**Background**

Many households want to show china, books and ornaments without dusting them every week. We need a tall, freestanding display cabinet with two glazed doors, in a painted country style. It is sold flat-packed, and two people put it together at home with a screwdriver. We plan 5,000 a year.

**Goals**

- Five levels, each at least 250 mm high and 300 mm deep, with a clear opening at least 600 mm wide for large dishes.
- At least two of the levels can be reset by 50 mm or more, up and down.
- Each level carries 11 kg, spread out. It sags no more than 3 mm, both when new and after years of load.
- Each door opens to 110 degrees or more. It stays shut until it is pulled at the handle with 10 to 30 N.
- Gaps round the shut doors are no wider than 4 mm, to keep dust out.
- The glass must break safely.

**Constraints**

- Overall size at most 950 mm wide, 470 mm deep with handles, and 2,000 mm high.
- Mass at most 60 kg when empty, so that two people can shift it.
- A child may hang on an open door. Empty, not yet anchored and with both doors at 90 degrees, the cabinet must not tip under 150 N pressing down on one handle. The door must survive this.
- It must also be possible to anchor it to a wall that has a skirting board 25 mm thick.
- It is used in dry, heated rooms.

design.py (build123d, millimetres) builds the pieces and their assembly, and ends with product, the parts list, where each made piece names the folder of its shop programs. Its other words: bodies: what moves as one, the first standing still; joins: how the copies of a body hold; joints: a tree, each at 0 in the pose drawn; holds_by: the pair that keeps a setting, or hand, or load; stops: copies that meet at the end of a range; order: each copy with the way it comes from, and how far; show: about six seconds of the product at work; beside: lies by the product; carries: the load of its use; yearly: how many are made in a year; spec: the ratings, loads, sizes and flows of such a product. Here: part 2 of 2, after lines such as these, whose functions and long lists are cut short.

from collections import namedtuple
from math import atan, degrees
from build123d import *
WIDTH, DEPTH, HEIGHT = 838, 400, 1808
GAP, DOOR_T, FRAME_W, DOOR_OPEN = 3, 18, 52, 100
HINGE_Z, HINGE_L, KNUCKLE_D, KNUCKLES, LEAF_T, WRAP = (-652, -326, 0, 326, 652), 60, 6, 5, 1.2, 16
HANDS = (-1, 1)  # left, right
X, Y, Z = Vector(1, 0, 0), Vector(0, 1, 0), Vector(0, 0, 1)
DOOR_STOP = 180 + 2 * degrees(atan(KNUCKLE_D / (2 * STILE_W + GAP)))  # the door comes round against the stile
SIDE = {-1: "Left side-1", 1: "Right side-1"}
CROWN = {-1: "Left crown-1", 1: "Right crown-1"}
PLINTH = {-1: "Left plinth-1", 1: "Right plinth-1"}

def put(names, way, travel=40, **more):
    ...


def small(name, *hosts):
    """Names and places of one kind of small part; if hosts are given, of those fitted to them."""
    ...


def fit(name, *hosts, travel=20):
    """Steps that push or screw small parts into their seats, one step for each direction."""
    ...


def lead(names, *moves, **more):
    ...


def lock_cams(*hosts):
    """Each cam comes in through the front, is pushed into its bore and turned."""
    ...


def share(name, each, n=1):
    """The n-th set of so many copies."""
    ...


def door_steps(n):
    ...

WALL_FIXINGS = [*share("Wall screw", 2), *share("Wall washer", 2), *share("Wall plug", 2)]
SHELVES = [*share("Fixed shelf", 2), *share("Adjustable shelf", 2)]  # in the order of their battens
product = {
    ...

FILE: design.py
    "stops": [  # both strikes meet when shut, both rails and the cross bars when wide open; one pair is named
        {"joint": "left door", "at": -DOOR_OPEN, "between": ["Strike-2", "Catch magnet-1"]},
        {"joint": "right door", "at": 0, "between": ["Strike-3", "Catch magnet-1"]},
        {"joint": "left door", "at": DOOR_STOP - DOOR_OPEN, "between": ["Door rail-1", "Front stile-1"]},
        {"joint": "right door", "at": DOOR_STOP, "between": ["Door rail-3", "Front stile-2"]}],

    "order": [
        {"group": "base", "steps": [
            {"put": ["Floor-1"]}, *fit("Dowel", "Floor-1"), put(["Plinth front-1", "Plinth rail-1"], -Z), put([*PLINTH.values()], -Z, 90),
            put(share("Corner block", 4), -Z, 90), put(share("Floor pad", 4), -Z), *fit("Short cam bolt")]},
        {"group": "head", "steps": [
            {"put": ["Top-1"]}, *fit("Dowel", "Top-1"), put("Crown front-1", -Z), put([*CROWN.values()], -Z, 70),
            *fit("Dowel", *CROWN.values()), *fit("Cam bolt", *CROWN.values())]},
        *[{"group": f"side {n}", "steps": [
            {"put": [f"Front stile-{n}"]}, *fit("Dowel", f"Front stile-{n}"), put(SIDE[s], Y), *fit("Dowel", SIDE[s]), *fit("Cam bolt", SIDE[s]),
            put(share("Frame leaf", len(HINGE_Z), n), -s * X), *fit("Hinge screw", f"Front stile-{n}"), *fit("Wrap screw", f"Front stile-{n}")]}
          for n, s in enumerate(HANDS, 1)],
        *[{"group": f"rail {n}", "steps": [{"put": [f"Front rail-{n}"]}, *fit("Dowel", f"Front rail-{n}"), put(f"Catch block-{n}", Y)]} for n in (1, 2)],
        *[{"group": f"door {n}", "steps": door_steps(n)} for n in (1, 2)],
        *[{"group": f"shelf {n}", "steps": [{"put": [shelf]}, put(share("Batten", 2, n), -Z)]} for n, shelf in enumerate(SHELVES, 1)],
        {"group": "body", "steps": [
            {"put": ["@side 1"]}, put("@shelf 1", X, 60), put("@shelf 2", X, 60), put("@rail 1", X), put("@rail 2", X),
            put("@side 2", X, 60), *lock_cams(*share("Fixed shelf", 2))]},
        {"put": ["@base"]}, put("@body", Z, 60), put("@head", Z, 100),
        *lock_cams(*SIDE.values()), *fit("Rail screw", travel=65),
        # The loose shelves are wider than the face frame's opening: they go in level from behind, or tilted from the front
        *[lead([pin for pin, _ in small("Shelf pin", SIDE[s])], -80 * s * X, DEPTH * Y) for s in HANDS],
        lead("@shelf 3", 10 * Z, DEPTH * Y), lead("@shelf 4", 10 * Z, DEPTH * Y),
        put(["Lower back-1", "Middle back-1", "Upper back-1"], Y), *fit("Back screw", travel=30),
        *fit("Wall strap"), *fit("Strap washer"), *fit("Strap screw", travel=45),
        *[put([f"Catch housing-{n}", f"Catch magnet-{n}"], -Y, 60) for n in (1, 2)], *fit("Catch screw"),
        lead("@door 2", -8 * X, -60 * Y), lead(share("Hinge pin", len(HINGE_Z), 2), 65 * Z, -60 * Y),
        put("@door 1", -Y, 60), lead(share("Hinge pin", len(HINGE_Z), 1), 65 * Z, -100 * (X + Y)),
        put(WALL_FIXINGS, Y)],
    "beside": WALL_FIXINGS,
    "show": [{"move": {"right door": 110}, "seconds": 1.5}, {"move": {"left door": -DOOR_OPEN}, "seconds": 1.5},
             {"move": {"right door": 0}, "seconds": 1.5}, {"move": {"left door": 0}, "seconds": 1.5}],
    "carries": [{"on": [shelf], "newtons": 108} for shelf in ("Floor-1", *share("Fixed shelf", 2), *share("Adjustable shelf", 2))],
    "spec": {"size": [WIDTH, None, HEIGHT], "grams": 56400,
             "loads": [{"on": "Handle-2", "newtons": 150, "way": [0, 0, -1]}]},
}
